Small semiconductor laboratories and teaching fabs need to measure single circuits on a wafer before it is cut up. They test a few wafers a week, so an automatic machine does not pay. They need a small hand-operated wafer prober under a domed metal shield. The operator lays the wafer down with tweezers, well away from the contacts, and squares it up. Looking through a two-eyed microscope, he brings one circuit under the contacts and touches down. The shield is then shut to keep out electrical pick-up and most room light while an outside tester measures signals under 50 V and 0.1 A.

It stands on a laboratory bench at 18 to 28 °C. The house supplies vacuum, 53 kPa below air, by a hose of 4 x 2.5 mm. The bench has a 12 V supply. The tester takes a 10-pin GX16 plug and an M6 earth lug. Users rewire the contacts themselves at screw terminals.

| Need | Target or limit |
|---|---|
| Output | 40 a year |
| Wafer | 50.8 mm across, 0.28 mm thick |
| Travel, both directions | the whole wafer, 50.8 mm |
| Hand feed | 1 to 2.5 mm a turn |
| Wafer drop from contacts | at least 3 mm |
| Squaring | at least 7° each way |
| Contacts | 8, each 20 to 100 mN at 0.05 mm overtravel |
| Wafer support | flat within 0.01 mm; 100 MΩ to earth at 500 V |
| View | upright, at least 10 times with 10x eyepieces of 23.2 mm |
| Eye spacing | 58 to 72 mm |
| Force at any control | at most 25 N |
| Careless loads | 100 N on the terminals, 50 N down on the eyepieces |
| Size, shut | 700 wide, 650 deep, 600 mm high |
| Height while opening | at most 600 mm, under a shelf |
| Mass | at most 22 kg |
| Cost to make | at most 6,000 euros |

# The design

One small number in the brief rules the design: 0.05 mm of overtravel. The wafer must come up to the same height every time, on slides that do not rock, under tips that are set one by one. The rest is reach, sight and shielding.

**Getting under a dome below a shelf**

The microscope and lamp stand about 400 mm above the bench. A one-piece dome lifted off them would have to rise some 310 mm, which puts its top above 800 mm, and the shelf is at 600. So I split a ball down the middle. The rear half is fixed to the floor, and the front half swings on a hinge at the right. The ball is 532 mm across and its top stays at 514 mm, open or shut.

Both halves are spun from 3 mm 5052 aluminium on one mandrel; press tools would never be repaid at 40 a year. The shells weigh about 5.6 kg. In 3 mm steel they would weigh 16 kg and take the product to 29 kg. Steel of 1.5 mm would just pass, but it needs paint or plating, and paint breaks the electrical contact. The floor, tray wall and hinge arms are laser-cut from the same alloy, so everything welds together.

The cover weighs nearly 3 kg and hangs from one side. I expect its latch side to sag about 6 mm, which is shimmed out when the arms are welded on. Its lower edge is cut 7 mm higher than the hood's, to swing over the tray wall. Hose and signal cable pass through an acetal bush in the cover, about 85 mm from the hinge axis, so opening moves them little.

**Loading away from the tips**

The chuck has to come out from under a 200 mm probe ring. A longer X slide could do it, but 131 mm at 1.25 mm a turn is 105 turns. Instead the chuck rides on a drawer with its own ball guide and comes out in one pull of 131 mm. With the X slide at its middle, the 58 mm chuck then ends 2 mm outside the ring. A magnet holds the drawer home against the lift plate.

**Stepping and touching down**

X and Y are stacked slides of milled 6061 on bought preloaded ball rails. Scraped dovetails would also be free of play, but the cost target does not allow that handwork. Pins stop each carriage 26.3 mm either side of centre, which gives 52.6 mm. M8 screws of standard 1.25 mm pitch run in brass nuts. A spring round each screw takes up the backlash with roughly 3 to 14 N, depending on position.

For the lift, a wedge or a screw would stop wherever the hand stopped. I use a crank of 3 mm throw with contact at dead centre, where a 2° error changes the height by only 3 x (1 − cos 2°) = 0.002 mm. The lever swings 100°, so the chuck drops 3 x (1 − cos 100°) = 3.5 mm. A ball plunger also clicks at 30°, which is 0.4 mm below contact, for aligning. The crank turns directly in the X slide's upright, so that slide needs hard anodising; the model says only black anodised.

The chuck is nickel-plated 6061, lapped, with three vacuum grooves and a notch that lets tweezers 5 mm under the wafer. It sits on an acetal collar that leaves at least 2.5 mm between live metal and the drawer. An M6 x 0.5 screw pushes a pin 21 mm from the collar's axis against a spring plunger: 1.4° a turn, 8.2° each way.

**Eight tips and one lever**

Eight three-axis positioners would need 24 fine screws. Instead each head is a thin brass wedge held under the ring by a shoulder screw and a wave washer. One loose lever with two balls seats in the ring and moves whichever head is below it, at 11 to 1. Friction keeps the setting. Only height has its own screw, M3 x 0.25. It bends a bronze flexure and moves the tip 0.25 x 61/24 = 0.64 mm a turn.

The tip is carried by a folded beryllium copper leaf, 0.2 mm thick. Its two arms give 0.7 to 0.9 N/mm, depending on how far the solder stiffens the nose, so 0.05 mm makes 37 to 46 mN. Give in the rest of the head will lower that somewhat. PEEK blocks insulate the tips.

The eight leads and the chuck's lead make nine terminals. The tenth pin of the plug takes the screen. The terminals stand in front of the ring on two arms of 3 x 13 mm. With 100 N on the front edge of an end terminal, an arm sees at most 100 x 61 = 6,100 N·mm at the ring's edge, or about 310 MPa. That rules out 5052 and 6061, so the arms are 7075-T6.

**Seeing and lighting**

A zoom head would spend the budget on glass. Both eyes share one 100 mm objective, with 120 mm tube lenses behind it: 1.2 times, or 12 with the eyepieces. The objective is more than 90 mm above the wafer, which leaves room for fingers. Bought prisms turn the image upright. The two prism housings swing 2.7° each way about one pivot to suit the eyes. A 12 V, 2.5 W LED lamp shines through the microscope arm at 28°, aimed at the chuck's middle.

**Making it at forty a year**

The base is a sand casting in A356 with 10 mm walls, 2° of draft and 3 mm pads, so that most of its skin stays as cast. Cut from solid it would start as a 22 kg billet. Slides, arm, housings and probe bodies are milled; screws, posts and knobs are turned; the ring is laser-cut, milled and lapped underneath. Rails, glass, valve, plungers, lamp, terminals and connectors are bought.

The shield's floor, wall and hood are welded first. The base then takes the Y slide, X slide, lift and drawer, in that order. Heads and terminals are built onto the ring before it goes on its posts. Column, microscope and lamp follow. The finished prober is set on the floor, the cover is hung, and the leads are drawn through it last.

**Check against the brief**

- **Output:** met; no made piece needs a die or a press tool at 40 a year.
- **Wafer:** met, a 58 mm chuck carries the 50.8 mm wafer.
- **Travel:** met, 52.6 mm in X and in Y.
- **Feed:** met, 1.25 mm a turn.
- **Drop:** met, 3.5 mm.
- **Squaring:** met, 8.2° each way.
- **Contacts:** eight, met. Their force is to be tested.
- **Chuck flatness and insulation:** to be tested. The heads' rivets pass only 1.5 mm above the raised chuck.
- **View:** met, upright and 12 times, with 23.2 mm sockets.
- **Eye spacing:** met, about 56 to 75 mm at the tube mouths.
- **Control force:** to be tested. The drawer's magnet, at an estimated 17 N, is the highest I expect.
- **100 N on the terminals:** met, 310 MPa against a yield of about 500.
- **50 N on the eyepieces:** the column sees about 10 MPa. Whether the focus lock holds, and the housings stay down on the arm, is to be tested.
- **Size shut:** met, about 600 x 560 x 514 mm.
- **Height while opening:** met, 514 mm.
- **Mass:** met, 18.3 kg.
- **18 to 28 °C:** not shown. Over 10 °C the collar alone grows 10.5 x 0.00011 x 10 = 0.012 mm, against 0.05 mm of overtravel. The whole stack's growth against the posts is to be worked out.
- **Connections:** met, with a barb for the 2.5 mm bore, a 10-pin GX16 socket rated 125 V, AWG28 wires, ample for 0.1 A, and an M6 earth stud.
- **Cost:** not costed; parts and hours must be priced against the 6,000 euros before release. One mandrel, a sand-cast base, bought guides and fixed magnification serve it.

Some weak spots stay open. The front stays open below the cover, 97 mm high. The wafer's face lies 26 mm above that edge, so no direct light reaches it that way, but reflected light does. The hood's rim also has a notch of 20 x 70 mm at each side, level with the ball's centre, where light can come in directly; each needs a cover, which isn't in the model yet. This is no dark box, and the shielding at these openings is to be tested. The lamp's plug lies inside, so the supply's cord must come in under the cover and may bring pick-up with it; a filtered inlet through the hood should replace it. The open cover needs about 270 mm of free space in front of the floor and 200 mm more at the right. Stepping to the next circuit means opening it again. And nothing stops an operator from moving the chuck while the tips are down; he has to lower it first. That calls for an interlock, unless the buyer, who is still to be asked, will do without one.

design.py (build123d, millimetres) builds the pieces and their assembly, and ends with product, the parts list, where each made piece names the folder of its shop programs. Its other words: bodies: what moves as one, the first standing still; joins: how the copies of a body hold; joints: a tree, each at 0 in the pose drawn; stops: copies that meet at the end of a range; loops: pins that close a linkage; couples: gears, screws, belts and cables; followers: pushed along until they touch; springs: their two ends; order: each copy with the way it comes from, and how far; show: about six seconds of the product at work; along: threaded on before the wire is fixed; yearly: how many are made in a year; spec: the ratings, loads, sizes and flows of such a product; harnesses: wires and cables with their ends, holds and runs, cut to length. Part 1 of 3:

FILE: design.py
"""Hand wafer prober for 50.8 mm wafers, standing in a ball-shaped shield whose cover is swung open."""

from math import acos, asin, cos, degrees, dist, pi, radians, sin, sqrt, tan

from build123d import *


PRESS = 0.02  # a dowel's hole is reamed so much under size

# Shield
BALL_R, SKIN, SHEET, BALL_Z, BALL_CUT = 266, 3, 2, 248, 156
COVER_LIFT = 7  # its weight lowers the cover's latch side by 6, which is shimmed out when the lugs are welded on
INNER_R = BALL_R - SKIN
TRAY_R, APRON, FLARE, WALL_FRONT = 215.2, 285, 4, 40
WALL_H = BALL_Z - BALL_CUT - SHEET
BENCH_HOLES = [(-70, -165), (70, -165)]
NOTCH_H, NOTCH_DEEP = 70, 20
POLE_HOLE = 6.6  # centres each shell on the spinning mandrel and is shut by a screw, the hood's by the earth stud
TAB_W, TAB_T, TAB_R, TAB_AZ, TAB_EL, TAB_ARC, TAB_HOLES, RIVET_HOLE = 18, 1.5, INNER_R - 0.2, 6.5, 33, 15, (-5.5, 0, 5.5), 4.2
PORTS, PORT_HOLE, PORT_D = [(90 + az, 21 + el) for az in (-4, 4) for el in (-3.7, 3.7)], 16.5, 30
FEED, FEED_THREAD, FEED_HOLE, FEED_D, FEED_H, FEED_STEM = (-18, 14.5), 40, 40.5, 60, 30, 18
FEED_SIGNAL, FEED_VACUUM, FEED_PORT = (0, -8), (0, 12), 9
HINGE_X, LUG_T, LUG_ARC, LUG_GAP, COVER_LUG_Z, OPEN = BALL_R + 5, 6, 57, 1.6, 100, 73  # the cover rides on a washer in the lower gap
HOOD_LUG_Z, HINGE_GRIP = COVER_LUG_Z + LUG_T + LUG_GAP, 2 * LUG_T + LUG_GAP + 0.6
STOP_D, STOP_R, STOP_AZ, BOND_AZ, BOND_EL = 8, 55, 108, 8, 0
HOOK_AZ, HOOK_HOLE, HOOK_Z, HOOK_SHOULDER = 185, 4.2, 1.6, 4.5
STAND, STAND_TURN = (58, -23), 11

# Base
FOOT_H, BASE_WALL, DRAFT, DECK_H, HUMP_H, PAD = 3, 10, 2, 30, 102, 3
BASE_Z = SHEET + FOOT_H
DECK, HUMP = ((0, 14), (216, 358), 40), ((0, 144), (160, 82), 22)  # middle, size, corner radius
POSTS, REAR_POST, POST_H = [(-84, -78), (84, -78)], (0, 118), 82
PADS = [(DECK_H, (14, -16), (60, 148)), *[(DECK_H, post, (18, 18)) for post in POSTS], (HUMP_H, (0, 143), (34, 64))]
FEET = [(x, y) for x in (-103, 103) for y in (-122, 150)]
VALVE_AT, VALVE_H, VALVE_SCREWS, HOSE_HOLE = (-83, -14, 18), 13, [(-75, -26), (-75, -2)], (-62, 84)
VALVE_ROOM, CLIP_AT, EARTH_AT, COLUMN_SEAT = ((-93, -14), (64, 40)), (-50, -115), (9, 136), HUMP_H - BASE_WALL + 2
FINGER_WELL, LEVER_HOLES = ((25, -109), (44, 30)), [(60, 160), (-60, 160)]

# Each slide, measured from the face that its rail is screwed to
RAIL_L, RAIL_HOLES, CAR_L, CAR_W, CAR_H = 97, (-37.5, -12.5, 12.5, 37.5), 45.4, 27, 13
CAR_HOLES = [(x, y) for x in (-10, 10) for y in (-10, 10)]
END_PIN, TRAVEL, DATUM_PINS = 5, 26.3, [(x, 7.5) for x in RAIL_HOLES[::3]]
END_PINS = [side * (TRAVEL + (CAR_L + END_PIN) / 2) for side in (-1, 1)]
SLIDE_LOW, SLIDE_FACE, SLIDE_TOP = 5, 25, 23
LEAD_Y, LEAD_Z, LEAD_PITCH, LEAD_L, LEAD_PLAIN = 25, 14, 1.25, 86, 21
BRACKET_X, BRACKET_T, BRACKET_H = 75, 12, 21
BRACKET_HOLES = [(BRACKET_X + BRACKET_T / 2, LEAD_Y + s) for s in (-11, 11)]
NUT_L, FLANGE, STAGE_GRUB = 12, 2, 4
SPRING_D, SPRING_WIRE, SPRING_L, SPRING_FREE = 10.5, 0.8, BRACKET_X - SLIDE_FACE - FLANGE, 88
STAGE_Z = BASE_Z + DECK_H + PAD
CROSS_Z = STAGE_Z + SLIDE_TOP

# Lift and loading drawer, each on a preloaded ball guide
MINI_L, MINI_H, MINI_HOLES = 39.9, 10, [(x, y) for x in (-8, 8) for y in (-7.5, 7.5)]
UPRIGHT_Y, UPRIGHT_TOP, LIFT_X, LIFT_RAIL, LIFT_HOLES = (-65, -47), 123, 13, 50, range(-20, 21, 20)
LIFT_Z, LIFT_T, LIFT_ENDS, LIFT_FLOOR, YOKE_DEEP = 93, 10, (-70, 26), 5.5, 5
LIFT_MIDDLE, LIFT_Y = UPRIGHT_TOP - LIFT_RAIL / 2, UPRIGHT_Y[1] + MINI_H + LIFT_T
CRANK_X, CRANK_D, CRANK_PLAY, CRANK_E, CRANK_END, CRANK_STOP, LEVER_Y, LEVER_SEAT, LEVER_LEAN = -10, 12, 0.04, 3, 38, 10, 80, 4.4, 40
DETENTS, DIMPLE_D, DIMPLE_DEEP, DETENT_BALL, DETENT_STROKE, DETENT_Y = (0, 30, 100), 3.2, 0.96, 4.5, 1.5, 56  # contact at dead centre, 0.4 mm down to align, fully down
CRANK_R, CRANK_SWING, CRANK_PIN_ANGLE = (CRANK_D - CRANK_PLAY) / 2, DETENTS[-1], 90 - LEVER_LEAN
DETENT_DROP = DIMPLE_DEEP - DETENT_BALL / 2 * (1 / sin(radians(59)) - 1)
DRAWER_T, DRAWER_Y, DRAWER_ARM, DRAWER_PAD = 15, LIFT_Y + MINI_H, 8, (-24, 42)
LOAD_X, LOAD_RAIL, LOAD_HOLES, LOAD_MIDDLE, LOAD_STOP = -45, 170, range(-70, 71, 20), 20, 107.5
PULL = LOAD_STOP - 1.5 - LOAD_X - MINI_L / 2

# Chuck and its tangent screw
COLLAR_D, COLLAR_H, COLLAR_Z, SPIGOT_D, SPIGOT_L = 50, 10.5, 103.5, 12, 9.3
THETA_R, THETA_Z, THETA_WAY, THETA_PITCH, THETA_L, THETA_THREAD = 21, 96, 3, 0.5, 97, 26
CHUCK_D, CHUCK_H, GROOVES, GROOVE_W, PASSAGE, SPOT_FACE, BARB_AZ, LEAD_AZ, TWEEZER_AZ = 58, 11, (6, 12, 18), 1.2, 18.5, 0.4, 90, 160, 225
CHUCK_Z = COLLAR_Z + COLLAR_H
CHUCK_TOP = CHUCK_Z + CHUCK_H
WAFER_D, WAFER_T = 50.8, 0.28

# Ring and terminal strip
RING_D, RING_BORE, RING_RECESS, RING_STEP, RING_T, RING_Z, RIM_R = 200, 88, 118, 3, 10, 137, 94
STATIONS = [9 + 18 * k for k in range(20)]
SPACER_H = RING_Z - BASE_Z - HUMP_H - PAD
ARM_ANGLE, ARM_FROM, ARM_W, ARM_HOLES, PLATE_T = 21, 63, 13, (70, 84), 3
WAYS, WAY_PITCH, STRIP_W, STRIP_H = 9, 11.1, 28, 7
STRIP_HOLE = (WAYS + 1) / 2 * WAY_PITCH
STRIP_Y, STRIP_Z = -STRIP_HOLE / tan(radians(ARM_ANGLE)), RING_Z + RING_T + 2 * PLATE_T
WAY_X = [(k - WAYS // 2) * WAY_PITCH for k in range(WAYS)]

# Probe heads: x from the ring's axis, z from its underside
HEADS, REACH = (126, 162, 198, 234, 54, 18, 342, 306), (-0.9, 4.1)
BODY_X, BODY_T, PIVOT_R, SETTING_R, SETTING_SEAT = (35, 86), 3.9, 53, 76, 5.3
FLEX_T, FLEX_R, FLEX_W, FLEX_FRONT, FLEX_BEND, FLEX_DROP, FLEX_ANGLE, FLEX_HINGE = 0.8, 1.6, 14, 36, 78.5, 1.6, 30, 62
FLEX_SCREWS, FLEX_RIVETS, FLEX_WINDOW = [(82.5, -4), (82.5, 4)], [(40, -3.5), (40, 3.5)], 9.6
HEIGHT_X, HEIGHT_PITCH, HEIGHT_TURN = 38, 0.25, 450  # a turn of the height screw moves the tip 0.64 mm
TONGUE_X, TONGUE_T, LEAF_PINS = (26, 43.5), 3, (28, 31)
TONGUE_Z = -BODY_T - FLEX_DROP - FLEX_T - TONGUE_T
LEAF_X, LEAF_T, LEAF_R, LEAF_W = (6, 32.8), 0.2, 0.5, 2.6
TIP_R, OVERTRAVEL, BLADE_T, POINT_ANGLE = 1, 0.05, 0.2, 10  # the leaves bend by the overtravel; they are drawn straight, with the tips that far into the wafer

# Microscope
COLUMN_Y, COLUMN_D, COLUMN_Z, COLUMN_FLAT, COLUMN_PINS = 160, 25, BASE_Z + HUMP_H + PAD, 9.4, (-8.3, 8.3)
BLOCK_Z, BLOCK_H, BLOCK_W, FOCUS = 196, 70, 56, 12
COLUMN_H = BLOCK_Z + BLOCK_H + FOCUS - COLUMN_Z
MODULE, TEETH, BACKLASH, PINION_W, PINION_END, PINION_Z = 0.5, 20, 0.04, 14, 44, 240
RACK_L, RACK_W, RACK_T, RACK_GAPS, RACK_HOLES, PINION_FLAT, FOCUS_GRUB = 70, 10, 8, 25, (-28, 28), 3.4, 6
KEYWAY = RACK_W + 0.06, COLUMN_FLAT + RACK_T + 0.3
GIBS, GIB_Z = [(RACK_W / 2, -14), (COLUMN_D / 2 - 0.03, 0)], 220  # nylon tips take up the play of key and column
PINION_OFF = COLUMN_FLAT + RACK_T - MODULE + MODULE * TEETH / 2
SCOPE_Z, SCOPE_H, SCOPE_W = BLOCK_Z + BLOCK_H, 26, 60
SCOPE_SCREWS = [(x, y) for x in (-21, 21) for y in (-27, 17)]
NOSE_D, NOSE_L, NOSE_SEAT = 48, 50, 44
HEAD_Z, CARRIER_T, HOUSING_H, HEAD_PIVOT, HEAD_SWING, SWING_PIN = SCOPE_Z + SCOPE_H, 6, 45, 50, 2.7, (22, 26)
HOUSING_PLAN = [(2, 63), (8, -62), (53, -62), (54, -45), (37, 63)]
HOUSING_ROOM = [(7.5, -15), (43, -15), (42, 19), (36, 40), (7, 40), (6.5, 10)]
HOUSING_SCREWS, HOUSING_DEEP, CHIN_Y, CHIN_ANGLE = [(13, -27), (44, -27), (26, 53)], 34, -40, 30
SWING_HOLE = round(3 + 2 * dist(SWING_PIN, (0, HEAD_PIVOT)) * radians(HEAD_SWING), 1)
EYE_X, EYE_TILT, EYE_Z, EYE_SEAT, EYE_MOUTH, EYE_D, EYE_BORE = 32.5, 45, 16, 24, 78, 28, 23.2
EYE_IMAGE, EYE_TOE = EYE_MOUTH - 10, 2  # each tube is toed in about its image, so that the eyes diverge at no spacing
DIOPTRE, EYE_GRUB = 2, 29
HEAD_SCREW = -19, 55
BEAM_X, RHOMB, PRISM_Y, PRISM_Z, PRISM_W, FENCE_H = 12.5, 10, -9.5, 11, 14, 15.5
LAMP_TILT, LAMP_FROM, LAMP_SNOUT, LAMP_L, LAMP_ROOM, SNOUT_D, CAP_DEEP = 28, 160, 46, 135, 70, 30, 16
SOCKET_SCREWS = [(-6.5, 0), (6.5, 0)]

UP = (Align.CENTER, Align.CENTER, Align.MIN)
CUT = Mode.SUBTRACT
FLIP = Rot(X=180)


def polar(r, angle):
    return r * cos(radians(angle)), r * sin(radians(angle))


def on_ball(az, el, r):
    """A place on the ball, with z pointing outward."""
    return Rot(Z=az) * Rot(Y=90 - el) * Pos(Z=r)


def from_front(x, z):
    """A place in the plane y = 0, with z pointing to the front."""
    return Pos(x, 0, z) * Rot(X=90)


def seat_r(d):
    """How far from the ball's centre a disc lies whose edge bears on the inside."""
    return sqrt(INNER_R**2 - d**2 / 4)


def holes(d, z0, z1, *places):
    """Holes from z0 to z1 in the piece being built."""
    with Locations(*(places or [(0, 0)])), Locations((0, 0, z0)):
        Cylinder(d / 2, z1 - z0, align=UP, mode=CUT)


def block(x, y, z, mode=Mode.ADD):
    """A box between limits, in the piece being built."""
    with Locations((x[0], y[0], z[0])):
        Box(x[1] - x[0], y[1] - y[0], z[1] - z[0], align=Align.MIN, mode=mode)


def turned(*outline):
    """A piece revolved about z from (diameter, z) points."""
    with BuildPart() as piece:
        with BuildSketch(Plane.XZ):
            Polygon(*[(d / 2, z) for d, z in outline], align=None)
        revolve(axis=Axis.Z)
    return piece.part


# ---- Shield


def shell(side, cut):
    with BuildPart() as half:
        with BuildSketch():
            Circle(BALL_R)
            Circle(INNER_R, mode=CUT)
            with Locations((POLE_HOLE / 2 + BALL_R, side * BALL_R)):
                Rectangle(2 * BALL_R, 2 * BALL_R, mode=Mode.INTERSECT)
        revolve(axis=Axis.Y)
        split(bisect_by=Plane.XY.offset(-cut))
    return half.part


TAB_PLACES = [(az, TAB_EL + el) for az in (TAB_AZ, 180 - TAB_AZ) for el in TAB_HOLES]


def make_hood():
    with BuildPart() as hood:
        add(shell(1, BALL_CUT))
        Box(3 * BALL_R, 2 * NOTCH_DEEP, NOTCH_H, mode=CUT)
        holes(PORT_HOLE, -5, 1, *[on_ball(*port, BALL_R) for port in PORTS])
        holes(RIVET_HOLE, -5, 1, *[on_ball(*place, BALL_R) for place in (*TAB_PLACES, (BOND_AZ, BOND_EL))])
    return hood.part


def make_cover():
    with BuildPart() as cover:
        add(shell(-1, BALL_CUT - COVER_LIFT))
        holes(FEED_HOLE, -5, 1, on_ball(*FEED, BALL_R))
        holes(HOOK_HOLE, -5, 1, on_ball(HOOK_AZ, TAB_EL, BALL_R), on_ball(-BOND_AZ, BOND_EL, BALL_R))
    return cover.part


def tray_plan(r):
    """Round behind, with sides that flare toward a straight front edge."""
    (x, y), (out, ahead) = polar(r, FLARE), polar(APRON, FLARE - 90)
    with BuildSketch() as plan:
        with BuildLine():
            ThreePointArc((x, y), (0, r), (-x, y))
            Polyline((-x, y), (-x - out, y + ahead), (x + out, y + ahead), (x, y))
        make_face()
    return plan.sketch


def make_floor():
    with BuildPart() as floor:
        extrude(tray_plan(TRAY_R), SHEET)
        holes(11, 0, SHEET, *BENCH_HOLES)
    return floor.part


def make_tray_wall():
    with BuildPart() as wall:
        with BuildSketch(Plane.XZ.rotated((0, 0, FLARE))), Locations((TRAY_R - SHEET, 0)):
            Rectangle(SHEET, WALL_H, align=Align.MIN)
        revolve(axis=Axis.Z, revolution_arc=90 - FLARE)
        with BuildSketch(Plane.YZ.rotated((0, 0, FLARE)).offset(TRAY_R - SHEET)):
            Polygon((0, 0), (0, WALL_H), (-APRON, WALL_FRONT), (-APRON, 0), align=None)
        extrude(amount=SHEET)
        mirror(about=Plane.YZ)
    return wall.part


def lug(height, pin_holes, tail=False):
    """A hinge arm about its pin; its hollow edge follows the ball at that height."""
    r = sqrt(BALL_R**2 - height**2)
    with BuildPart() as piece:
        with BuildSketch():
            with BuildLine(Pos(X=-HINGE_X)):
                back = ThreePointArc((HINGE_X + 9, 3), polar(r + 17, LUG_ARC / 2), polar(r + 6, LUG_ARC))
                Polyline(back @ 1, (0, 3), back @ 0)
            make_face()
            Circle(10)
            with Locations((-HINGE_X, 0)):
                Circle(r, mode=CUT)
            if tail:  # meets the stop pin at a quarter turn
                with Locations(Rot(Z=90 - STOP_AZ) * Pos(Y=STOP_D / 2)):
                    RectangleRounded(STOP_R + 5, 16, 3, align=Align.MIN)
        extrude(amount=LUG_T)
        for d, place in pin_holes:
            holes(d, 0, LUG_T, place)
    return piece.part


HINGE_HOLES = [(6, (0, 0)), (STOP_D - PRESS, polar(STOP_R, STOP_AZ))]


def make_hood_lug():
    return lug(HOOD_LUG_Z, HINGE_HOLES)  # a flat arm, broad enough to spread the cover's weight into the skin


def make_cover_lug():
    return lug(COVER_LUG_Z, HINGE_HOLES[:1], tail=True)


def make_hinge_pin():
    z = -HINGE_GRIP
    return turned((0, 2), (9, 2), (10, 1.5), (10, 0), (5.95, 0), (5.95, z), (5, z), (5, z - 0.75), (5.95, z - 0.75), (5.95, z - 2.2), (5, z - 2.7), (0, z - 2.7))


def make_rim_tab():
    with BuildPart() as tab:
        with BuildSketch(Plane.XZ):
            Circle(TAB_R)
            Circle(TAB_R - TAB_T, mode=CUT)
            Polygon((0, 0), polar(2 * TAB_R, 90 - TAB_ARC / 2), polar(2 * TAB_R, 90 + TAB_ARC / 2), align=None, mode=Mode.INTERSECT)
        extrude(amount=TAB_W / 2, both=True)
        holes(RIVET_HOLE, TAB_R - 5, BALL_R, *[Rot(Y=el) for el in TAB_HOLES])
    return tab.part


def make_hook():
    apart = on_ball(HOOK_AZ, TAB_EL, 1).position.get_angle(on_ball(180 - TAB_AZ, TAB_EL, 1).position)
    reach = (BALL_R + HOOK_Z + SHEET / 2) * tan(radians(apart)) - 0.3
    with BuildPart() as hook:
        with BuildSketch():
            with Locations((32, 0)):
                SlotCenterToCenter(64, 16)
            with Locations((reach, 5)):
                SlotCenterToCenter(10, 7.6, rotation=90, mode=CUT)
            Circle(3.1, mode=CUT)
        extrude(amount=SHEET)
    return hook.part


def make_hook_pivot():
    head = HOOK_SHOULDER
    return turned((0, -10), (3, -10), (4, -9.5), (4, -1.5), (3, -1.5), (3, 0), (6, 0), (6, head), (12, head), (12, head + 2), (10, head + 3), (0, head + 3))


def make_keeper():
    return turned((0, -10), (3, -10), (4, -9.5), (4, -1.5), (3, -1.5), (3, 0), (10, 0), (10, 2), (6, 2), (6, 11), (10, 11), (10, 12.5), (9, 13), (0, 13))


def make_port_plug():
    return turned((0, -3), (PORT_D - 3, -3), (PORT_D, -1.5), (PORT_D, 0), (13.8, 0), (13.8, 2.5), (16, 2.5), (16, 11), (14, 12), (0, 12))


SCREEN_WAY, SOCKET_GRUB = (Pos(*FEED_SIGNAL, z) * Rot(X=90) for z in (-10, FEED_STEM - 5))


def make_feedthrough():
    d = FEED_THREAD
    with BuildPart() as bush:
        add(turned((0, -FEED_H), (38, -FEED_H), (FEED_D, -4), (FEED_D, 0), (d - 2.2, 0), (d - 2.2, 3), (d, 3), (d, FEED_STEM - 1), (d - 2, FEED_STEM), (0, FEED_STEM)))
        for size, low in ((8, -FEED_H), (14, -16), (16.2, 9)):
            holes(size, low, FEED_STEM, FEED_SIGNAL)  # M8 for the gland; the GX16 socket is soldered first and then slips in
        holes(4, 0, FEED_D, SOCKET_GRUB)
        holes(3, 0, FEED_D, SCREEN_WAY)
        for size, span in ((4, (-FEED_H, FEED_STEM)), (5, (-FEED_H, FEED_PORT - FEED_H)), (5, (FEED_STEM - FEED_PORT, FEED_STEM))):
            holes(size, *span, FEED_VACUUM)  # vacuum passage with an M5 port at each end
    return bush.part


# ---- Base and stage


def mound(middle, size, corner, low, high, inset=0, edge=5):
    """A drafted, round-topped block of the base casting."""
    with BuildPart() as piece:
        with BuildSketch(Plane((*middle, low))):
            RectangleRounded(size[0] - 2 * inset, size[1] - 2 * inset, corner - inset)
        extrude(amount=high - inset - low)
        draft(piece.faces().sort_by(Axis.Z)[1:-1], Plane.XY.offset(max(low, 0)), DRAFT)
        if edge:
            fillet(piece.edges().group_by(Axis.Z)[-1], edge)
    return piece.part


def base_outside(stock=0):
    """stock: what the casting has to spare on the rim and the pads."""
    with BuildPart() as base:
        add(mound(*DECK, -stock, DECK_H))
        add(mound(*HUMP, 0, HUMP_H))
        for level, middle, size in PADS:
            add(mound(middle, size, 6, level - 1, level + PAD + stock, edge=0))
        deck = base.faces().filter_by(Axis.Z).filter_by_position(Axis.Z, DECK_H - 1, DECK_H + 1)[0]
        fillet(deck.inner_wires().edges(), 2)
    return base.part


def base_hollow(stock=0):
    with BuildPart() as hollow:
        add(mound(*DECK, -stock, DECK_H, BASE_WALL))
        add(mound(*HUMP, 0, HUMP_H, BASE_WALL))
        with Locations(Vector(VALVE_AT) - (0, 0, stock)):
            Cone(17 - stock, 20, 3 + stock, align=UP, mode=CUT)
    return hollow.part


def make_base():
    with BuildPart() as base:
        add(base_outside())
        add(base_hollow(), mode=CUT)
        top = DECK_H + PAD
        holes(3, 0, top, *[(0, y) for y in RAIL_HOLES])
        holes(END_PIN - PRESS, 0, top, *[(0, y) for y in END_PINS])
        holes(4, 0, top, *[(y, -x) for x, y in BRACKET_HOLES])
        holes(6, 0, top, *POSTS)
        holes(4, 0, HUMP_H + PAD, CLIP_AT, EARTH_AT)
        holes(3 - PRESS, top - 8, top, *[(y, -x) for x, y in DATUM_PINS])
        holes(8, 0, top, HOSE_HOLE)
        holes(6.2, 0, HUMP_H, *LEVER_HOLES)  # the setting lever is kept in either
        holes(4 - PRESS, HUMP_H + PAD - 6.5, HUMP_H + PAD, *[(x, COLUMN_Y) for x in COLUMN_PINS])
        with BuildSketch(), Locations(FINGER_WELL[0]):  # lets the fingers round the Y knob
            RectangleRounded(*FINGER_WELL[1], 8)
        extrude(amount=top, mode=CUT)
        holes(5, 0, HUMP_H + PAD, REAR_POST)
        holes(9, 0, HUMP_H + PAD, (0, COLUMN_Y))
        holes(17, 0, COLUMN_SEAT, (0, COLUMN_Y))
        with BuildSketch(), Locations(VALVE_ROOM[0]):  # the valve's seat and its window
            RectangleRounded(*VALVE_ROOM[1], 6)
        extrude(amount=VALVE_AT[2], mode=CUT)
        holes(3, 0, VALVE_AT[2] + 9.5, *VALVE_SCREWS)
    return base.part


def slide_cuts(turn, top):
    """What both slides have: a channel over the carriage, its screws, and the lead nut's seat."""
    with Locations(Rot(Z=turn)):
        block((-100, 100), (-CAR_W / 2, CAR_W / 2 + 1), (0, CAR_H), CUT)  # one wall is the carriage's datum
        holes(3.4, 0, top, *CAR_HOLES)
        holes(6, CAR_H + 5, top, *CAR_HOLES)
        along = Pos(0, LEAD_Y, LEAD_Z) * Rot(Y=90)
        holes(9, -100, SLIDE_FACE, along)
        holes(12, SLIDE_FACE - NUT_L - 2, SLIDE_FACE, along)


def make_y_slide():
    with BuildPart() as slide:
        block((-57, BRACKET_X + BRACKET_T), (-SLIDE_FACE, 42), (SLIDE_LOW, SLIDE_TOP))
        fillet(slide.edges().filter_by(Axis.Z), 3)
        slide_cuts(-90, SLIDE_TOP)
        holes(3, 0, SLIDE_TOP, *[(x, 0) for x in RAIL_HOLES])
        holes(END_PIN - PRESS, 0, SLIDE_TOP, *[(x, 0) for x in END_PINS])
        holes(4, 0, SLIDE_TOP, *BRACKET_HOLES)
        holes(3 - PRESS, SLIDE_TOP - 8, SLIDE_TOP, *DATUM_PINS)
    return slide.part


def make_x_slide():
    """Carries an upright for the lift's rail, crank and detent."""
    top, crank, (front, rear) = UPRIGHT_TOP - CROSS_Z, LIFT_Z - CROSS_Z, UPRIGHT_Y
    with BuildPart() as slide:
        block((-SLIDE_FACE, SLIDE_FACE), (front, 37), (SLIDE_LOW, top))
        fillet(slide.edges().filter_by(Axis.Z), 3)
        block((-SLIDE_FACE, SLIDE_FACE), (rear, 37), (SLIDE_TOP, top), CUT)
        block((-SLIDE_FACE, SLIDE_FACE), (rear, LIFT_Y + 3), (top - LIFT_RAIL, top), CUT)
        slide_cuts(0, SLIDE_TOP)
        holes(CRANK_D, -rear, -front, from_front(CRANK_X, crank + CRANK_PLAY / 2))  # weight and detent keep the crank on the bore's floor
        holes(3, -rear, -front, from_front(CRANK_X + CRANK_STOP, crank), *[from_front(LIFT_X, LIFT_MIDDLE - CROSS_Z + z) for z in LIFT_HOLES])
        holes(8, crank, top, (CRANK_X, -DETENT_Y))
    return slide.part


def make_bracket():
    with BuildPart() as bracket:
        block((0, BRACKET_T), (-16, 16), (0, BRACKET_H))
        fillet(bracket.edges().filter_by(Axis.Z), 2)
        holes(4.5, 0, BRACKET_H, *[(x - BRACKET_X, y - LEAD_Y) for x, y in BRACKET_HOLES])
        holes(6, 0, BRACKET_T, Pos(Z=LEAD_Z) * Rot(Y=90))
    return bracket.part


def make_lead_screw():
    with BuildPart() as screw:
        add(turned((0, -LEAD_L), (6.4, -LEAD_L), (8, 0.8 - LEAD_L), (8, -LEAD_PLAIN), (6.4, -LEAD_PLAIN), (6.4, 2.5 - LEAD_PLAIN), (8, 2.5 - LEAD_PLAIN), (8, 0), (5.95, 0), (5.95, 26.5), (5, 27), (0, 27)))
        block((2.5, 4), (-3, 3), (13.5, 18.5), CUT)  # flat for the knob's set screw
    return screw.part


def flanged_bush(bore):
    return turned((bore, -NUT_L), (11.4, -NUT_L), (12.04, 1 - NUT_L), (12.04, 0), (16, 0), (16, FLANGE), (bore, FLANGE))


def make_lead_nut():
    return flanged_bush(8)  # tapped M8


def make_slide_spring():
    return washer(SPRING_D - 2 * SPRING_WIRE, SPRING_D, SPRING_L)


def make_stage_knob():
    with BuildPart() as knob:
        add(turned((6, 0), (16, 0), (16, 8), (25, 8), (26, 8.5), (26, 17.5), (25, 18), (6, 18)))
        holes(4, 0, 10, Pos(Z=STAGE_GRUB) * Rot(Y=90))
    return knob.part


LIFT_SCREWS = [(LIFT_X + y, LIFT_MIDDLE - LIFT_Z + x) for x, y in MINI_HOLES]
LOAD_SCREWS = [(LOAD_X + x, y) for x, y in MINI_HOLES]


def make_lift_plate():
    """Joins the lift's carriage, on its front, to the drawer's, on its back; its left end is the drawer's stop."""
    with BuildPart() as plate:
        block(LIFT_ENDS, (-12, 18), (0, LIFT_T))
        fillet(plate.edges().filter_by(Axis.Z), 2)
        holes(3.4, 0, LIFT_T, *LIFT_SCREWS, *LOAD_SCREWS)
        holes(6, 0, LIFT_T - LIFT_FLOOR, *LIFT_SCREWS)
        holes(6, LIFT_FLOOR, LIFT_T, *LOAD_SCREWS)
        with BuildSketch(Plane.XY.offset(LIFT_T)), Locations((CRANK_X - CRANK_E / 2, CRANK_E - 0.03)):
            SlotCenterToCenter(CRANK_E + 3, 3.06)  # its upper flank rides on the crank pin
        extrude(amount=-YOKE_DEEP, mode=CUT)
    return plate.part


TANGENT = Pos(0, THETA_R, THETA_Z) * Rot(Y=90)
MAGNET = Pos(LIFT_ENDS[0], LIFT_Y - LIFT_T / 2, THETA_Z) * Rot(Y=-90)


def make_drawer():
    """Brings the chuck out from under the ring, to the left."""
    arm, (left, right), front, back = LIFT_ENDS[0], DRAWER_PAD, DRAWER_Y, THETA_R + 10
    height = (COLLAR_Z - DRAWER_T, COLLAR_Z)
    with BuildPart() as drawer:
        block((arm, LOAD_STOP + 4.5), (front, front + 12), height)
        block((arm - DRAWER_ARM, arm), (LIFT_Y - LIFT_T - 2, back), height)
        block((left, right), (front, back), height)
        corners = drawer.edges().filter_by(Axis.Z).filter_by_position(Axis.Y, front, front + 12)
        fillet(corners.filter_by_position(Axis.X, arm, right), 4.2)
        holes(SPIGOT_D, *height)
        holes(22, height[0], COLLAR_Z - SPIGOT_L + 0.8)
        with BuildSketch(Plane.XY.offset(COLLAR_Z)), Locations((0, THETA_R)):  # its ends stop the guide pin
            RectangleRounded(4 + 2 * THETA_WAY, 13, 3.2)
        extrude(amount=-DRAWER_T, mode=CUT)
        for d, span in ((10, (0, right)), (6, (left, 0)), (6.1, (arm - DRAWER_ARM, arm))):
            holes(d, *span, TANGENT)
        holes(8.1, 0, DRAWER_ARM, MAGNET)
        holes(3, -front - 7.5, -front, *[from_front(LOAD_MIDDLE + x, LIFT_Z) for x in LOAD_HOLES])
        holes(3 - PRESS, 0, -front, from_front(LOAD_STOP, LIFT_Z))
    return drawer.part


def make_theta_screw():
    end, run = THETA_L, THETA_THREAD
    with BuildPart() as screw:
        add(turned((0, 0), (5, 0), (6, 0.5), (6, run), (5.2, run), (5.2, run + 2), (6, run + 2), (6, end - 18), (5.95, end - 17), (5.95, end - 0.5), (5, end), (0, end)))
        block((2.5, 4), (-3, 3), (end - 15.5, end - 10.5), CUT)  # flat for the knob's set screw
    return screw.part


DIMPLES = [Pos(Z=DETENT_Y) * on_ball(CRANK_PIN_ANGLE - turn, 0, CRANK_R) for turn in DETENTS]


def make_lift_crank():
    d, face = 2 * CRANK_R, 0.05 - UPRIGHT_Y[0]
    with BuildPart() as crank:
        add(turned((0, CRANK_END), (d - 0.6, CRANK_END), (d, CRANK_END + 0.3), (d, face), (28, face), (28, face + 5.9), (12, face + 5.9), (12, LEVER_Y + 5.5), (11, LEVER_Y + 6), (0, LEVER_Y + 6)))
        with BuildSketch(Plane.XY.offset(face)):  # the stop screw ends the swing here, and its head keeps the crank in
            with BuildLine(mode=Mode.PRIVATE):
                path = CenterArc((0, 0), CRANK_STOP, -LEVER_LEAN - CRANK_SWING, CRANK_SWING)
            SlotArc(path, 4.1)
        extrude(amount=6, mode=CUT)
        with Locations(*DIMPLES), Locations((0, 0, -DIMPLE_DEEP)):
            Cone(0, DIMPLE_D, 2 * DIMPLE_DEEP, align=UP, mode=CUT)
        block((-6, 6), (LEVER_SEAT, 6), (LEVER_Y - 4.5, LEVER_Y + 6), CUT)
        holes(6, -6, 6, Pos(Z=LEVER_Y) * Rot(X=90))
        holes(3 - PRESS, 0, CRANK_END + 7.5, polar(CRANK_E, CRANK_PIN_ANGLE))
    return crank.part


def make_lift_lever():
    return turned((0, -9.5), (4.8, -9.5), (6, -8.9), (6, -2), (4.6, -2), (4.6, 0), (8, 0), (10, 22), (10, 28), (8, 29), (0, 29))


CHUCK_SCREWS = [polar(11, BARB_AZ + side) for side in (-90, 90)]


def make_collar():
    """Insulates the chuck, and turns on a land that a wave washer holds down on the drawer."""
    d = SPIGOT_D - 0.05
    with BuildPart() as collar:
        add(turned((0, -SPIGOT_L), (d - 0.6, -SPIGOT_L), (d, 0.3 - SPIGOT_L), (d, 0), (34, 0), (34, 0.5), (COLLAR_D, 0.5), (COLLAR_D, COLLAR_H), (0, COLLAR_H)))
        holes(4, -SPIGOT_L, 3)
        holes(3.4, 0, COLLAR_H, *CHUCK_SCREWS)
        holes(6, 0, 5.5, *CHUCK_SCREWS)
        holes(3.9, 0, 8, (0, THETA_R))
    return collar.part


def chuck_blank():
    return turned((0, 0), (CHUCK_D, 0), (CHUCK_D, CHUCK_H - 0.5), (CHUCK_D - 1, CHUCK_H), (0, CHUCK_H))


def make_chuck():
    """Wafer chuck for 50.8 mm wafers."""
    with BuildPart() as chuck:
        add(chuck_blank())
        with BuildSketch(Plane.XY.offset(CHUCK_H)):
            for r in reversed(GROOVES):
                Circle(r + GROOVE_W / 2)
                Circle(r - GROOVE_W / 2, mode=CUT)
            with Locations(polar(GROOVES[1], BARB_AZ)):
                Rectangle(GROOVES[2] - GROOVES[0], GROOVE_W, rotation=BARB_AZ)
        extrude(amount=-0.5, mode=CUT)
        with BuildSketch(Plane.XY.offset(CHUCK_H)), Locations(polar(CHUCK_D / 2, TWEEZER_AZ)):  # lets tweezers 5 mm under the wafer
            RectangleRounded(17, 12, 3.2, rotation=TWEEZER_AZ)
        extrude(amount=-2, mode=CUT)
        holes(1.5, CHUCK_H / 2, CHUCK_H, polar(GROOVES[1], BARB_AZ))
        port, terminal = (Pos(Z=CHUCK_H / 2) * on_ball(az, 0, CHUCK_D / 2) for az in (BARB_AZ, LEAD_AZ))
        holes(2.5, -PASSAGE, 0, port)
        holes(5, -8, 0, port)  # M5 vacuum port
        holes(8.5, -SPOT_FACE, 0, port)
        holes(3, -9, 0, terminal)
        holes(3, 0, 7.5, *CHUCK_SCREWS)
    return chuck.part


# ---- Ring and probe heads


def make_ring():
    with BuildPart() as ring:
        with BuildSketch() as plan:
            Circle(RING_D / 2)
            for post in (*POSTS, REAR_POST):
                SlotCenterPoint(Vector(post) / 2, post, 22)
            fillet([v for v in plan.vertices() if abs(Vector(v).length - RING_D / 2) < 0.1 and abs(v.Y) > 1], 7)
        extrude(amount=RING_T)
        holes(RING_BORE, 0, RING_T)
        holes(RING_RECESS, RING_T - RING_STEP, RING_T)
        holes(5.5, 0, RING_T, *POSTS, REAR_POST)
        holes(3, 0, RING_T, *[polar(RIM_R, az) for az in STATIONS], *[polar(PIVOT_R, az) for az in HEADS])
        holes(3, 0, RING_T, *[polar(r, 270 + side * ARM_ANGLE) for r in ARM_HOLES for side in (-1, 1)])
        for d, span in ((5, (0, RING_T)), (6, (SETTING_SEAT, RING_T)), (10, (0, 4))):  # sockets for the setting lever's large ball
            holes(d, *span, *[polar(SETTING_R, az) for az in HEADS])
    return ring.part


def make_post():
    return turned((0, -10), (4.8, -10), (6, -9.4), (6, -2), (4.6, -2), (4.6, 0), (14, 0), (14, POST_H - 1), (12, POST_H), (5, POST_H), (5, POST_H - 12.7), (0, POST_H - 12.7))


def make_spacer():
    return washer(5.5, 12, SPACER_H)


def make_strip_arm():
    end = STRIP_HOLE / sin(radians(ARM_ANGLE))
    with BuildPart() as arm:
        block((ARM_FROM, end + 8), (-ARM_W / 2, ARM_W / 2), (0, PLATE_T))
        fillet(arm.edges().filter_by(Axis.Z), 1.5)
        holes(4.5, 0, PLATE_T, (end, 0))
        with Locations(*[(r, 0, PLATE_T) for r in ARM_HOLES]):
            CounterSinkHole(1.7, 3.36, counter_sink_angle=90)
    return arm.part


def make_strip_plate():
    with BuildPart() as plate:
        with BuildSketch():
            with Locations((0, -5)):
                RectangleRounded(146, 36, 4)
            SlotCenterToCenter(2 * WAY_X[-1], 8, mode=CUT)  # clears the solder tails
        extrude(amount=PLATE_T)
        holes(4.5, 0, PLATE_T, (-STRIP_HOLE, 0), (STRIP_HOLE, 0))
        holes(3.4, 0, PLATE_T, *[(x, y) for x in (-67, 67) for y in (-13, -5)])
    return plate.part


def pivot_slot(width):
    """Room for the head's reach, about the pivot screw, in the sketch being built."""
    with Locations((PIVOT_R - sum(REACH) / 2, 0)):
        SlotCenterToCenter(REACH[1] - REACH[0], width, mode=CUT)


def make_probe_body():
    with BuildPart() as body:
        with BuildSketch() as plan:
            Polygon((BODY_X[0], 4.5), (BODY_X[0], -4.5), (BODY_X[1], -7), (BODY_X[1], 7), align=None)
            fillet(plan.vertices().group_by(Axis.X)[-1], 2)
            pivot_slot(4.03)
        extrude(amount=-BODY_T)
        holes(3, -BODY_T, 0, (SETTING_R - sum(REACH) / 2, 0), (HEIGHT_X, 0))
        holes(2, -BODY_T, 0, *FLEX_SCREWS)
    return body.part


def flexure_line():
    high = -BODY_T - FLEX_T / 2
    return [(BODY_X[1], high), (FLEX_BEND, high), (FLEX_BEND - FLEX_DROP / tan(radians(FLEX_ANGLE)), high - FLEX_DROP), (FLEX_FRONT, high - FLEX_DROP)]


def make_probe_flexure():
    """Carries the probe's arm without play, and presses up on the height screw with 5 N."""
    with BuildPart() as strip:
        with BuildSketch(Plane.XZ):
            with BuildLine():
                FilletPolyline(*flexure_line(), radius=FLEX_R + FLEX_T / 2)
                offset(amount=FLEX_T / 2)
            make_face()
        extrude(amount=FLEX_W / 2, both=True)
        with BuildSketch():
            with Locations((FLEX_FRONT, -FLEX_W / 2)):
                Rectangle(BODY_X[1] - FLEX_FRONT, FLEX_W, align=Align.MIN)
            pivot_slot(FLEX_WINDOW)
        extrude(amount=TONGUE_Z, mode=Mode.INTERSECT)
        holes(2.1, TONGUE_Z, 0, *FLEX_RIVETS)
        holes(2.2, TONGUE_Z, 0, *FLEX_SCREWS)
    return strip.part


def make_probe_block():
    side = [(TONGUE_X[0], -2), (FLEX_FRONT - 3, -2), (FLEX_FRONT + 1, -6.5), (TONGUE_X[1], -6.5)]
    with BuildPart() as piece:
        with BuildSketch(Plane.XY.offset(TONGUE_Z)) as plan:
            Polygon(*side, *[(x, -y) for x, y in reversed(side)], align=None)
            fillet(plan.vertices().group_by(Axis.X)[1], 3)
        extrude(amount=TONGUE_T)
        holes(1, TONGUE_Z, 0, *[(x, 0) for x in LEAF_PINS])
        holes(2.1, TONGUE_Z, 0, *FLEX_RIVETS)
    return piece.part


def make_setting_lever():
    """A joystick of 11 to 1: the large ball sits in the ring, the small one moves the head below."""
    with BuildPart() as lever:
        with BuildSketch(Plane.XZ) as side:
            Polygon((0, -15), (1, -15), (1, -7), (1.5, -7), (1.5, 0), (4, 0), (4, 82), (3, 83), (0, 83), align=None)
            for d, z in ((5.96, -7), (2.97, -15)):
                with Locations((0, z)):
                    Circle(d / 2)
            with Locations((0, -16)):
                Rectangle(4, 99, align=Align.MIN, mode=Mode.INTERSECT)
            fillet([v for v in side.vertices() if 0.9 < v.X < 1.6 and -14.5 < v.Y < 1], 0.6)
        revolve(axis=Axis.Z)
    return lever.part


def make_probe_leaf():
    """A parallelogram spring of 0.7 N/mm."""
    with BuildPart() as leaf:
        with BuildSketch(Plane.XZ), Locations((LEAF_X[1], TONGUE_Z + TONGUE_T / 2)):
            length = 2 * (LEAF_X[1] - LEAF_X[0])
            RectangleRounded(length, TONGUE_T + 2 * LEAF_T, LEAF_R + LEAF_T)
            RectangleRounded(length - 2 * LEAF_T, TONGUE_T, LEAF_R, mode=CUT)
        extrude(amount=LEAF_W / 2, both=True)
        split(bisect_by=Plane.YZ.offset(LEAF_X[1]), keep=Keep.BOTTOM)
        holes(1.1, -12, 0, *[(x, 0) for x in LEAF_PINS])
    return leaf.part


def make_probe_blade():
    low, high, fold = TONGUE_Z - LEAF_T, TONGUE_Z + TONGUE_T + LEAF_T, LEAF_X[0]
    with BuildPart() as blade:
        with BuildSketch():
            tip = (TIP_R, CHUCK_TOP + WAFER_T - OVERTRAVEL - RING_Z)
            Polygon(tip, (fold + 2, low - 0.9), (fold + 2, low), (fold, low), (fold, high), (fold + 2, high), (fold + 2, high + 0.9), (fold - 1, high + 0.9), align=None)
        extrude(amount=BLADE_T)
        split(bisect_by=Plane(Pos(X=TIP_R) * Rot(Y=-POINT_ANGLE)), keep=Keep.BOTTOM)  # the ground point
    return blade.part


# ---- Microscope


def make_column():
    with BuildPart() as column:
        add(turned((0, 0), (COLUMN_D - 0.05, 0), (COLUMN_D - 0.05, COLUMN_H - 1), (COLUMN_D - 2, COLUMN_H), (0, COLUMN_H)))
        holes(8, 0, 20)
        holes(8, COLUMN_H - 20, COLUMN_H)
        holes(4, 0, 7, *[(x, 0) for x in COLUMN_PINS])
        with BuildSketch(Plane.XZ.offset(COLUMN_FLAT)), Locations((0, PINION_Z - COLUMN_Z + 5)):  # lines the rack up
            RectangleRounded(RACK_W + 0.02, RACK_L + 20, 4.2)
        extrude(amount=RACK_T, mode=CUT)
        holes(3, 1, COLUMN_D, *[Pos(Z=PINION_Z - COLUMN_Z + z) * Rot(X=90) for z in RACK_HOLES])
        holes(4 - PRESS, 3, COLUMN_D, Pos(Z=BLOCK_Z - FOCUS - 2 - COLUMN_Z) * Rot(X=90))
    return column.part


def make_rack():
    pitch, depth, slope = pi * MODULE, 2.25 * MODULE, tan(radians(20))
    mouth = pitch / 4 + MODULE * slope + BACKLASH / 2
    with BuildPart() as rack:
        Box(RACK_L, RACK_W, RACK_T, align=UP)
        with BuildSketch(Plane.XZ), Locations((0, RACK_T)), GridLocations(pitch, 1, RACK_GAPS, 1):
            Polygon((-mouth, 0), (depth * slope - mouth, -depth), (mouth - depth * slope, -depth), (mouth, 0), align=None)
        extrude(amount=RACK_W, both=True, mode=CUT)
        holes(3.4, 0, RACK_T, *[(x, 0) for x in RACK_HOLES])
        holes(6, RACK_T - 3.5, RACK_T, *[(x, 0) for x in RACK_HOLES])
    return rack.part


def pinion_blank():
    half = [(MODULE * (TEETH + 2), PINION_W / 2), (7.95, PINION_W / 2), (7.95, PINION_END - 0.5), (7, PINION_END), (0, PINION_END)]
    with BuildPart() as shaft:
        add(turned(*[(d, -z) for d, z in reversed(half)], *half))
        for span in ((-40, -33), (33, 40)):
            block((PINION_FLAT, 5), (-4, 4), span, CUT)  # flats for the knobs' set screws
    return shaft.part


def make_pinion():
    r = MODULE * TEETH / 2
    base = r * cos(radians(20))
    involute = lambda at: tan(acos(min(base / at, 1))) - acos(min(base / at, 1))
    half_gap = lambda at: degrees((pi * MODULE / 2 + BACKLASH) / (2 * r) + involute(at) - involute(r))
    radii = [r - 1.25 * MODULE, base, r, r + MODULE / 2, r + 1.2 * MODULE]
    with BuildPart() as pinion:
        add(pinion_blank())
        with BuildSketch(), PolarLocations(0, TEETH, 180 / TEETH):
            Polygon(*[polar(at, -half_gap(at)) for at in radii], *[polar(at, half_gap(at)) for at in reversed(radii)], align=None)
        extrude(amount=PINION_W / 2, both=True, mode=CUT)
    return pinion.part


def make_pinion_bush():
    return flanged_bush(8)  # reamed


def make_focus_knob():
    with BuildPart() as knob:
        add(turned((8, 0), (20, 0), (20, 12), (36, 12), (38, 13), (38, 28), (34, 30), (0, 30), (0, 16), (8, 16)))
        holes(4, 0, 12, Pos(Z=FOCUS_GRUB) * Rot(Y=90))
    return knob.part


def make_focus_block():
    with BuildPart() as piece:
        block((-BLOCK_W / 2, BLOCK_W / 2), (-34, 23), (0, BLOCK_H))
        fillet(piece.edges().filter_by(Axis.Z), 3)
        holes(COLUMN_D, 0, BLOCK_H)
        block((-KEYWAY[0] / 2, KEYWAY[0] / 2), (-KEYWAY[1], 0), (0, BLOCK_H), CUT)  # the rack is also the key
        holes(12, -BLOCK_W, BLOCK_W, Pos(0, -PINION_OFF, PINION_Z - BLOCK_Z) * Rot(Y=90))
        holes(4, BLOCK_H - 12, BLOCK_H, *SCOPE_SCREWS)
        holes(4, 0, 30, Pos(Z=BLOCK_H / 2) * Rot(X=-90))
        for x, y in GIBS:
            for d, start in ((4, 0), (4.5, x + 11)):
                holes(d, start, BLOCK_W, Pos(0, y, GIB_Z - BLOCK_Z) * Rot(Y=90))
    return piece.part


LAMP = Pos(Z=CHUCK_TOP) * Rot(X=-LAMP_TILT) * Pos(Z=LAMP_FROM)  # aimed at the chuck's middle
SCOPE_GRUBS = [Pos(Z=8) * Rot(Y=90), Pos(Z=-SCOPE_Z) * LAMP * Pos(Z=15) * Rot(Y=90)]


def make_scope_body():
    with BuildPart() as body:
        with BuildSketch() as plan:
            Rectangle(SCOPE_W, COLUMN_Y + 25, align=(Align.CENTER, Align.MIN))
            fillet(plan.vertices().group_by(Axis.Y)[-1], 5)
            Circle(SCOPE_W / 2)
        extrude(amount=SCOPE_H)
        holes(NOSE_SEAT, 0, SCOPE_H)
        holes(36, 0, SCOPE_H, (0, COLUMN_Y))
        holes(8, SCOPE_H - 18, SCOPE_H, (0, HEAD_PIVOT))
        holes(3 - PRESS, SCOPE_H - 8, SCOPE_H, *[(side * SWING_PIN[0], SWING_PIN[1]) for side in (-1, 1)])
        for d, low in ((4.5, 0), (8, SCOPE_H - 4.5)):
            holes(d, low, SCOPE_H, *[(x, COLUMN_Y + y) for x, y in SCOPE_SCREWS])
        holes(SNOUT_D, -20, 60, Pos(Z=-SCOPE_Z) * LAMP)
        holes(4, 0, SCOPE_W, *SCOPE_GRUBS)
    return body.part


def make_nose():
    """Holds the main objective, which both eyes share."""
    seat = NOSE_SEAT - 0.05
    return turned((37, 0), (NOSE_D - 3, 0), (NOSE_D, 1.5), (NOSE_D, NOSE_L), (seat, NOSE_L), (seat, NOSE_L + 14), (40.1, NOSE_L + 14), (40.1, 2), (37, 2))


def carrier(lap):
    """The right-hand floor of a prism housing; lap: the heights left free for the other one's eye."""
    with BuildPart() as plate:
        with BuildSketch() as plan:
            Polygon(*HOUSING_PLAN, align=None)
            split(bisect_by=Plane.XZ.offset(-CHIN_Y), keep=Keep.BOTTOM)
            fillet(plan.vertices().group_by(Axis.Y)[-1].sort_by(Axis.X)[-1], 7)
            with Locations((0, HEAD_PIVOT)):
                Circle(10)
            fillet(plan.vertices().filter_by(lambda v: 0 < v.X < 4 and abs(v.Y - HEAD_PIVOT) < 10), 1.6)
        extrude(amount=CARRIER_T)
        holes(21, *lap, (0, HEAD_PIVOT))
        holes(8.05, 0, CARRIER_T, (0, HEAD_PIVOT))
        left, right = EYE_X - PRISM_W / 2, EYE_X + PRISM_W / 2
        # The rhomb lies between two cheeks. The roof prism stands on its ends, with air under its reflecting face, and is cemented to the fence by its side
        for cheek, ledge in (((-11, -RHOMB / 2 - 0.1), (-11, -8)), ((RHOMB / 2 + 0.1, 19), (16, 19))):
            for x, y, high in (((left, right), cheek, RHOMB), ((left, right), ledge, PRISM_Z), ((right, right + 2), cheek, FENCE_H)):
                block(x, y, (CARRIER_T, CARRIER_T + high))
        holes(8.5, 0, CARRIER_T, (BEAM_X, 0))
        holes(11, 0, 4.5, (BEAM_X, 0))  # the tube lens goes in last, and is centred here on a collimator
        holes(SWING_HOLE, 0, CARRIER_T, SWING_PIN)
        holes(3.4, 0, CARRIER_T, *HOUSING_SCREWS)
        holes(6, 0, 3.5, *HOUSING_SCREWS)
    return plate.part


def make_right_carrier():
    return carrier((CARRIER_T / 2, CARRIER_T))


def make_left_carrier():
    return carrier((0, CARRIER_T / 2)).mirror(Plane.YZ)


def eye_axis(side):
    return Pos(side * EYE_X, 0, EYE_Z) * Rot(X=EYE_TILT) * Pos(Z=EYE_IMAGE) * Rot(Y=side * EYE_TOE) * Pos(Z=-EYE_IMAGE)


def eye_grub(side):
    return eye_axis(side) * Pos(Z=EYE_GRUB) * Rot(Y=side * 90)


def make_right_housing():
    with BuildPart() as housing:
        with BuildSketch() as plan:
            Polygon(*HOUSING_PLAN, align=None)
            fillet(plan.vertices().filter_by(lambda v: v.X > 20), 7)
            with Locations((0, HEAD_PIVOT + 10)):
                SlotCenterToCenter(20, 17, rotation=90, mode=CUT)
            fillet(plan.vertices().filter_by(lambda v: v.X < 20 and abs(v.Y - HEAD_PIVOT) > 1), 3.5)
        extrude(amount=HOUSING_H)
        fillet(housing.edges().group_by(Axis.Z)[-1], 3)
        split(bisect_by=Plane(Pos(Y=CHIN_Y) * Rot(X=CHIN_ANGLE - 90)))
        with BuildSketch() as room:
            Polygon(*HOUSING_ROOM, align=None)
            fillet(room.vertices(), 4.5)
        extrude(amount=HOUSING_DEEP, mode=CUT)
        holes(3, 0, 9, *HOUSING_SCREWS)
        holes(EYE_D, EYE_SEAT - DIOPTRE, EYE_MOUTH, eye_axis(1))
        holes(16, 8, EYE_SEAT, eye_axis(1))
        holes(4, 0, 30, eye_grub(1))
    return housing.part


def make_left_housing():
    with BuildPart() as housing:
        add(make_right_housing().mirror(Plane.YZ))
        holes(5, HOUSING_H - 12, HOUSING_H, HEAD_SCREW)
    return housing.part


def make_eye_tube():
    """Takes a 23.2 mm microscope eyepiece, and slides 3 dioptres each way under its set screw."""
    top, d = EYE_MOUTH - EYE_SEAT, EYE_D - 0.06
    return turned((EYE_BORE, 0), (d, 0), (d, 37), (34, 37), (34, 42), (30, 44), (30, top - 0.5), (29, top), (EYE_BORE, top))


def make_head_knob():
    top = HOUSING_H
    return turned((0, -19), (6.4, -19), (8, -18.2), (8, -8.5), (6.4, -8.5), (6.4, -6), (8, -6), (8, 0), (15, 0), (15, top), (27, top), (27, top + 3), (22, top + 4), (22, top + 13), (19, top + 14.5), (0, top + 14.5))


def make_lamp_house():
    d = SNOUT_D - 0.05
    outside = [(d, 0), (d, LAMP_SNOUT), (54, LAMP_SNOUT), (56, LAMP_SNOUT + 1), (56, LAMP_SNOUT + 25), (47, LAMP_L)]
    with BuildPart() as house:
        add(turned(*outside, (38, LAMP_L), (38, LAMP_L - LAMP_ROOM), (22, LAMP_L - LAMP_ROOM), (22, 4), (25.1, 4), (25.1, 0)))
        holes(4, 0, 30, Pos(Z=LAMP_L - CAP_DEEP / 2) * Rot(X=-90))
    return house.part


def make_lamp_cap():
    with BuildPart() as cap:
        add(turned((0, -CAP_DEEP), (37.9, -CAP_DEEP), (37.9, 0), (47, 0), (47, 2.5), (44, 4), (0, 4)))
        holes(8, -CAP_DEEP, 4)
        holes(2.5, -CAP_DEEP, 8 - CAP_DEEP, *SOCKET_SCREWS)
    return cap.part


# ---- Bought parts


def washer(bore, outside, thick):
    return turned((bore, 0), (outside, 0), (outside, thick), (bore, thick))


def dowel(d, length):
    return turned((0, 0), (0.8 * d, 0), (d, 0.1 * d), (d, length - 0.1 * d), (0.8 * d, length), (0, length))


def hexagon(flats, z0, z1, mode=Mode.ADD):
    with BuildSketch(Plane.XY.offset(z0)) as plan:
        RegularPolygon(flats / 2, 6, major_radius=False)
    extrude(plan.sketch, z1 - z0, mode=mode)


def screw(d, length, head, key=0):
    """A shank under a head of (diameter, z) points, with a hexagon socket if it has a key size."""
    top = head[-1][1]
    with BuildPart() as piece:
        add(turned((0, -length), (0.77 * d, -length), (d, 0.12 * d - length), *head, (0, top)))
        if key:
            hexagon(key, top - 0.5 * d, top, CUT)
    return piece.part

def cap_screw(d, length):
    head, key = {2: (3.8, 1.5), 2.5: (4.5, 2), 3: (5.5, 2.5), 4: (7, 3), 5: (8.5, 4), 8: (13, 6)}[d]
    return screw(d, length, [(d, 0), (head, 0), (head, 0.9 * d), (0.9 * head, d)], key)


def pan_screw(d, length):
    head, high = {3: (5.6, 2.4), 3.5: (7, 2.6), 4: (8, 3.1), 5: (9.5, 3.7), 6: (12, 4.6)}[d]
    with BuildPart() as piece:
        add(screw(d, length, [(d, 0), (head, 0), (head, 0.45 * high), (0.6 * head, high)]))
        with Locations((0, 0, high)), PolarLocations(0, 2, angular_range=180):
            Box(0.55 * head, 0.2 * d, high, mode=CUT)
    return piece.part


def thumb_screw(length):
    return screw(4, length, [(4, 0), (8, 0), (8, 6), (16, 6), (16, 9.5)])


def shoulder_screw():
    """From the end of its 4 x 6 shoulder."""
    return screw(3, 7, [(3, -1.5), (2.2, -1.5), (2.2, 0), (4, 0), (4, 6), (7, 6), (7, 9)], 2)


def tipped_screw(d, length, key):
    """A set screw that stands on a tip 1 mm long."""
    with BuildPart() as piece:
        add(turned((0, 0), (d / 4, 0), (d / 2, 0.4), (d / 2, 1), (d, 1), (d, length + 1), (0, length + 1)))
        hexagon(key, length - 1, length + 1, CUT)
    return piece.part


def rivet(d, grip):
    return turned((0, 0.6 * d), (d, 0.45 * d), (1.75 * d, 0), (d, 0), (d, -grip), (1.75 * d, -grip), (d, -grip - 0.45 * d), (0, -grip - 0.6 * d))


def plunger(d, length, mouth, bore):
    """The threaded body of a spring plunger, with its nose at z = 0."""
    edge, lip = 0.08 * d, 0.27
    inside = [(0, -lip - 0.6 * length), (bore, -lip - 0.6 * length), (bore, -lip), (mouth, -lip), (mouth, 0)]
    with BuildPart() as body:
        add(turned(*inside, (d - 2 * edge, 0), (d, -edge), (d, edge - length), (d - 2 * edge, -length), (0, -length)))
        block((-d, d), (-0.6, 0.6), (-length, 1.5 - length), CUT)
    return body.part


def make_detent_ball():
    with BuildPart() as ball, Locations((0, 0, DETENT_STROKE - DETENT_BALL / 2)):
        Sphere(DETENT_BALL / 2)
    return ball.part


def make_earth_stud():
    with BuildPart() as stud:
        add(screw(6, 25, [(6, 0)]))
        hexagon(10, 0, 4)
    return stud.part


def knurled_nut(d):
    return turned((d, 0), (2 * d, 0), (2 * d, 1.3 * d), (4 * d, 1.3 * d), (4 * d, 2.3 * d), (d, 2.3 * d))


def nut(d, flats, high):
    with BuildPart() as piece:
        hexagon(flats, 0, high)
        holes(d, 0, high)
    return piece.part


def make_e_clip():
    with BuildPart() as clip:
        add(washer(5, 11, 0.7))
        block((0, 6), (-2.05, 2.05), (0, 1), CUT)
    return clip.part


RAIL_H = {9: 6.5, 12: 8}  # by the rail's width
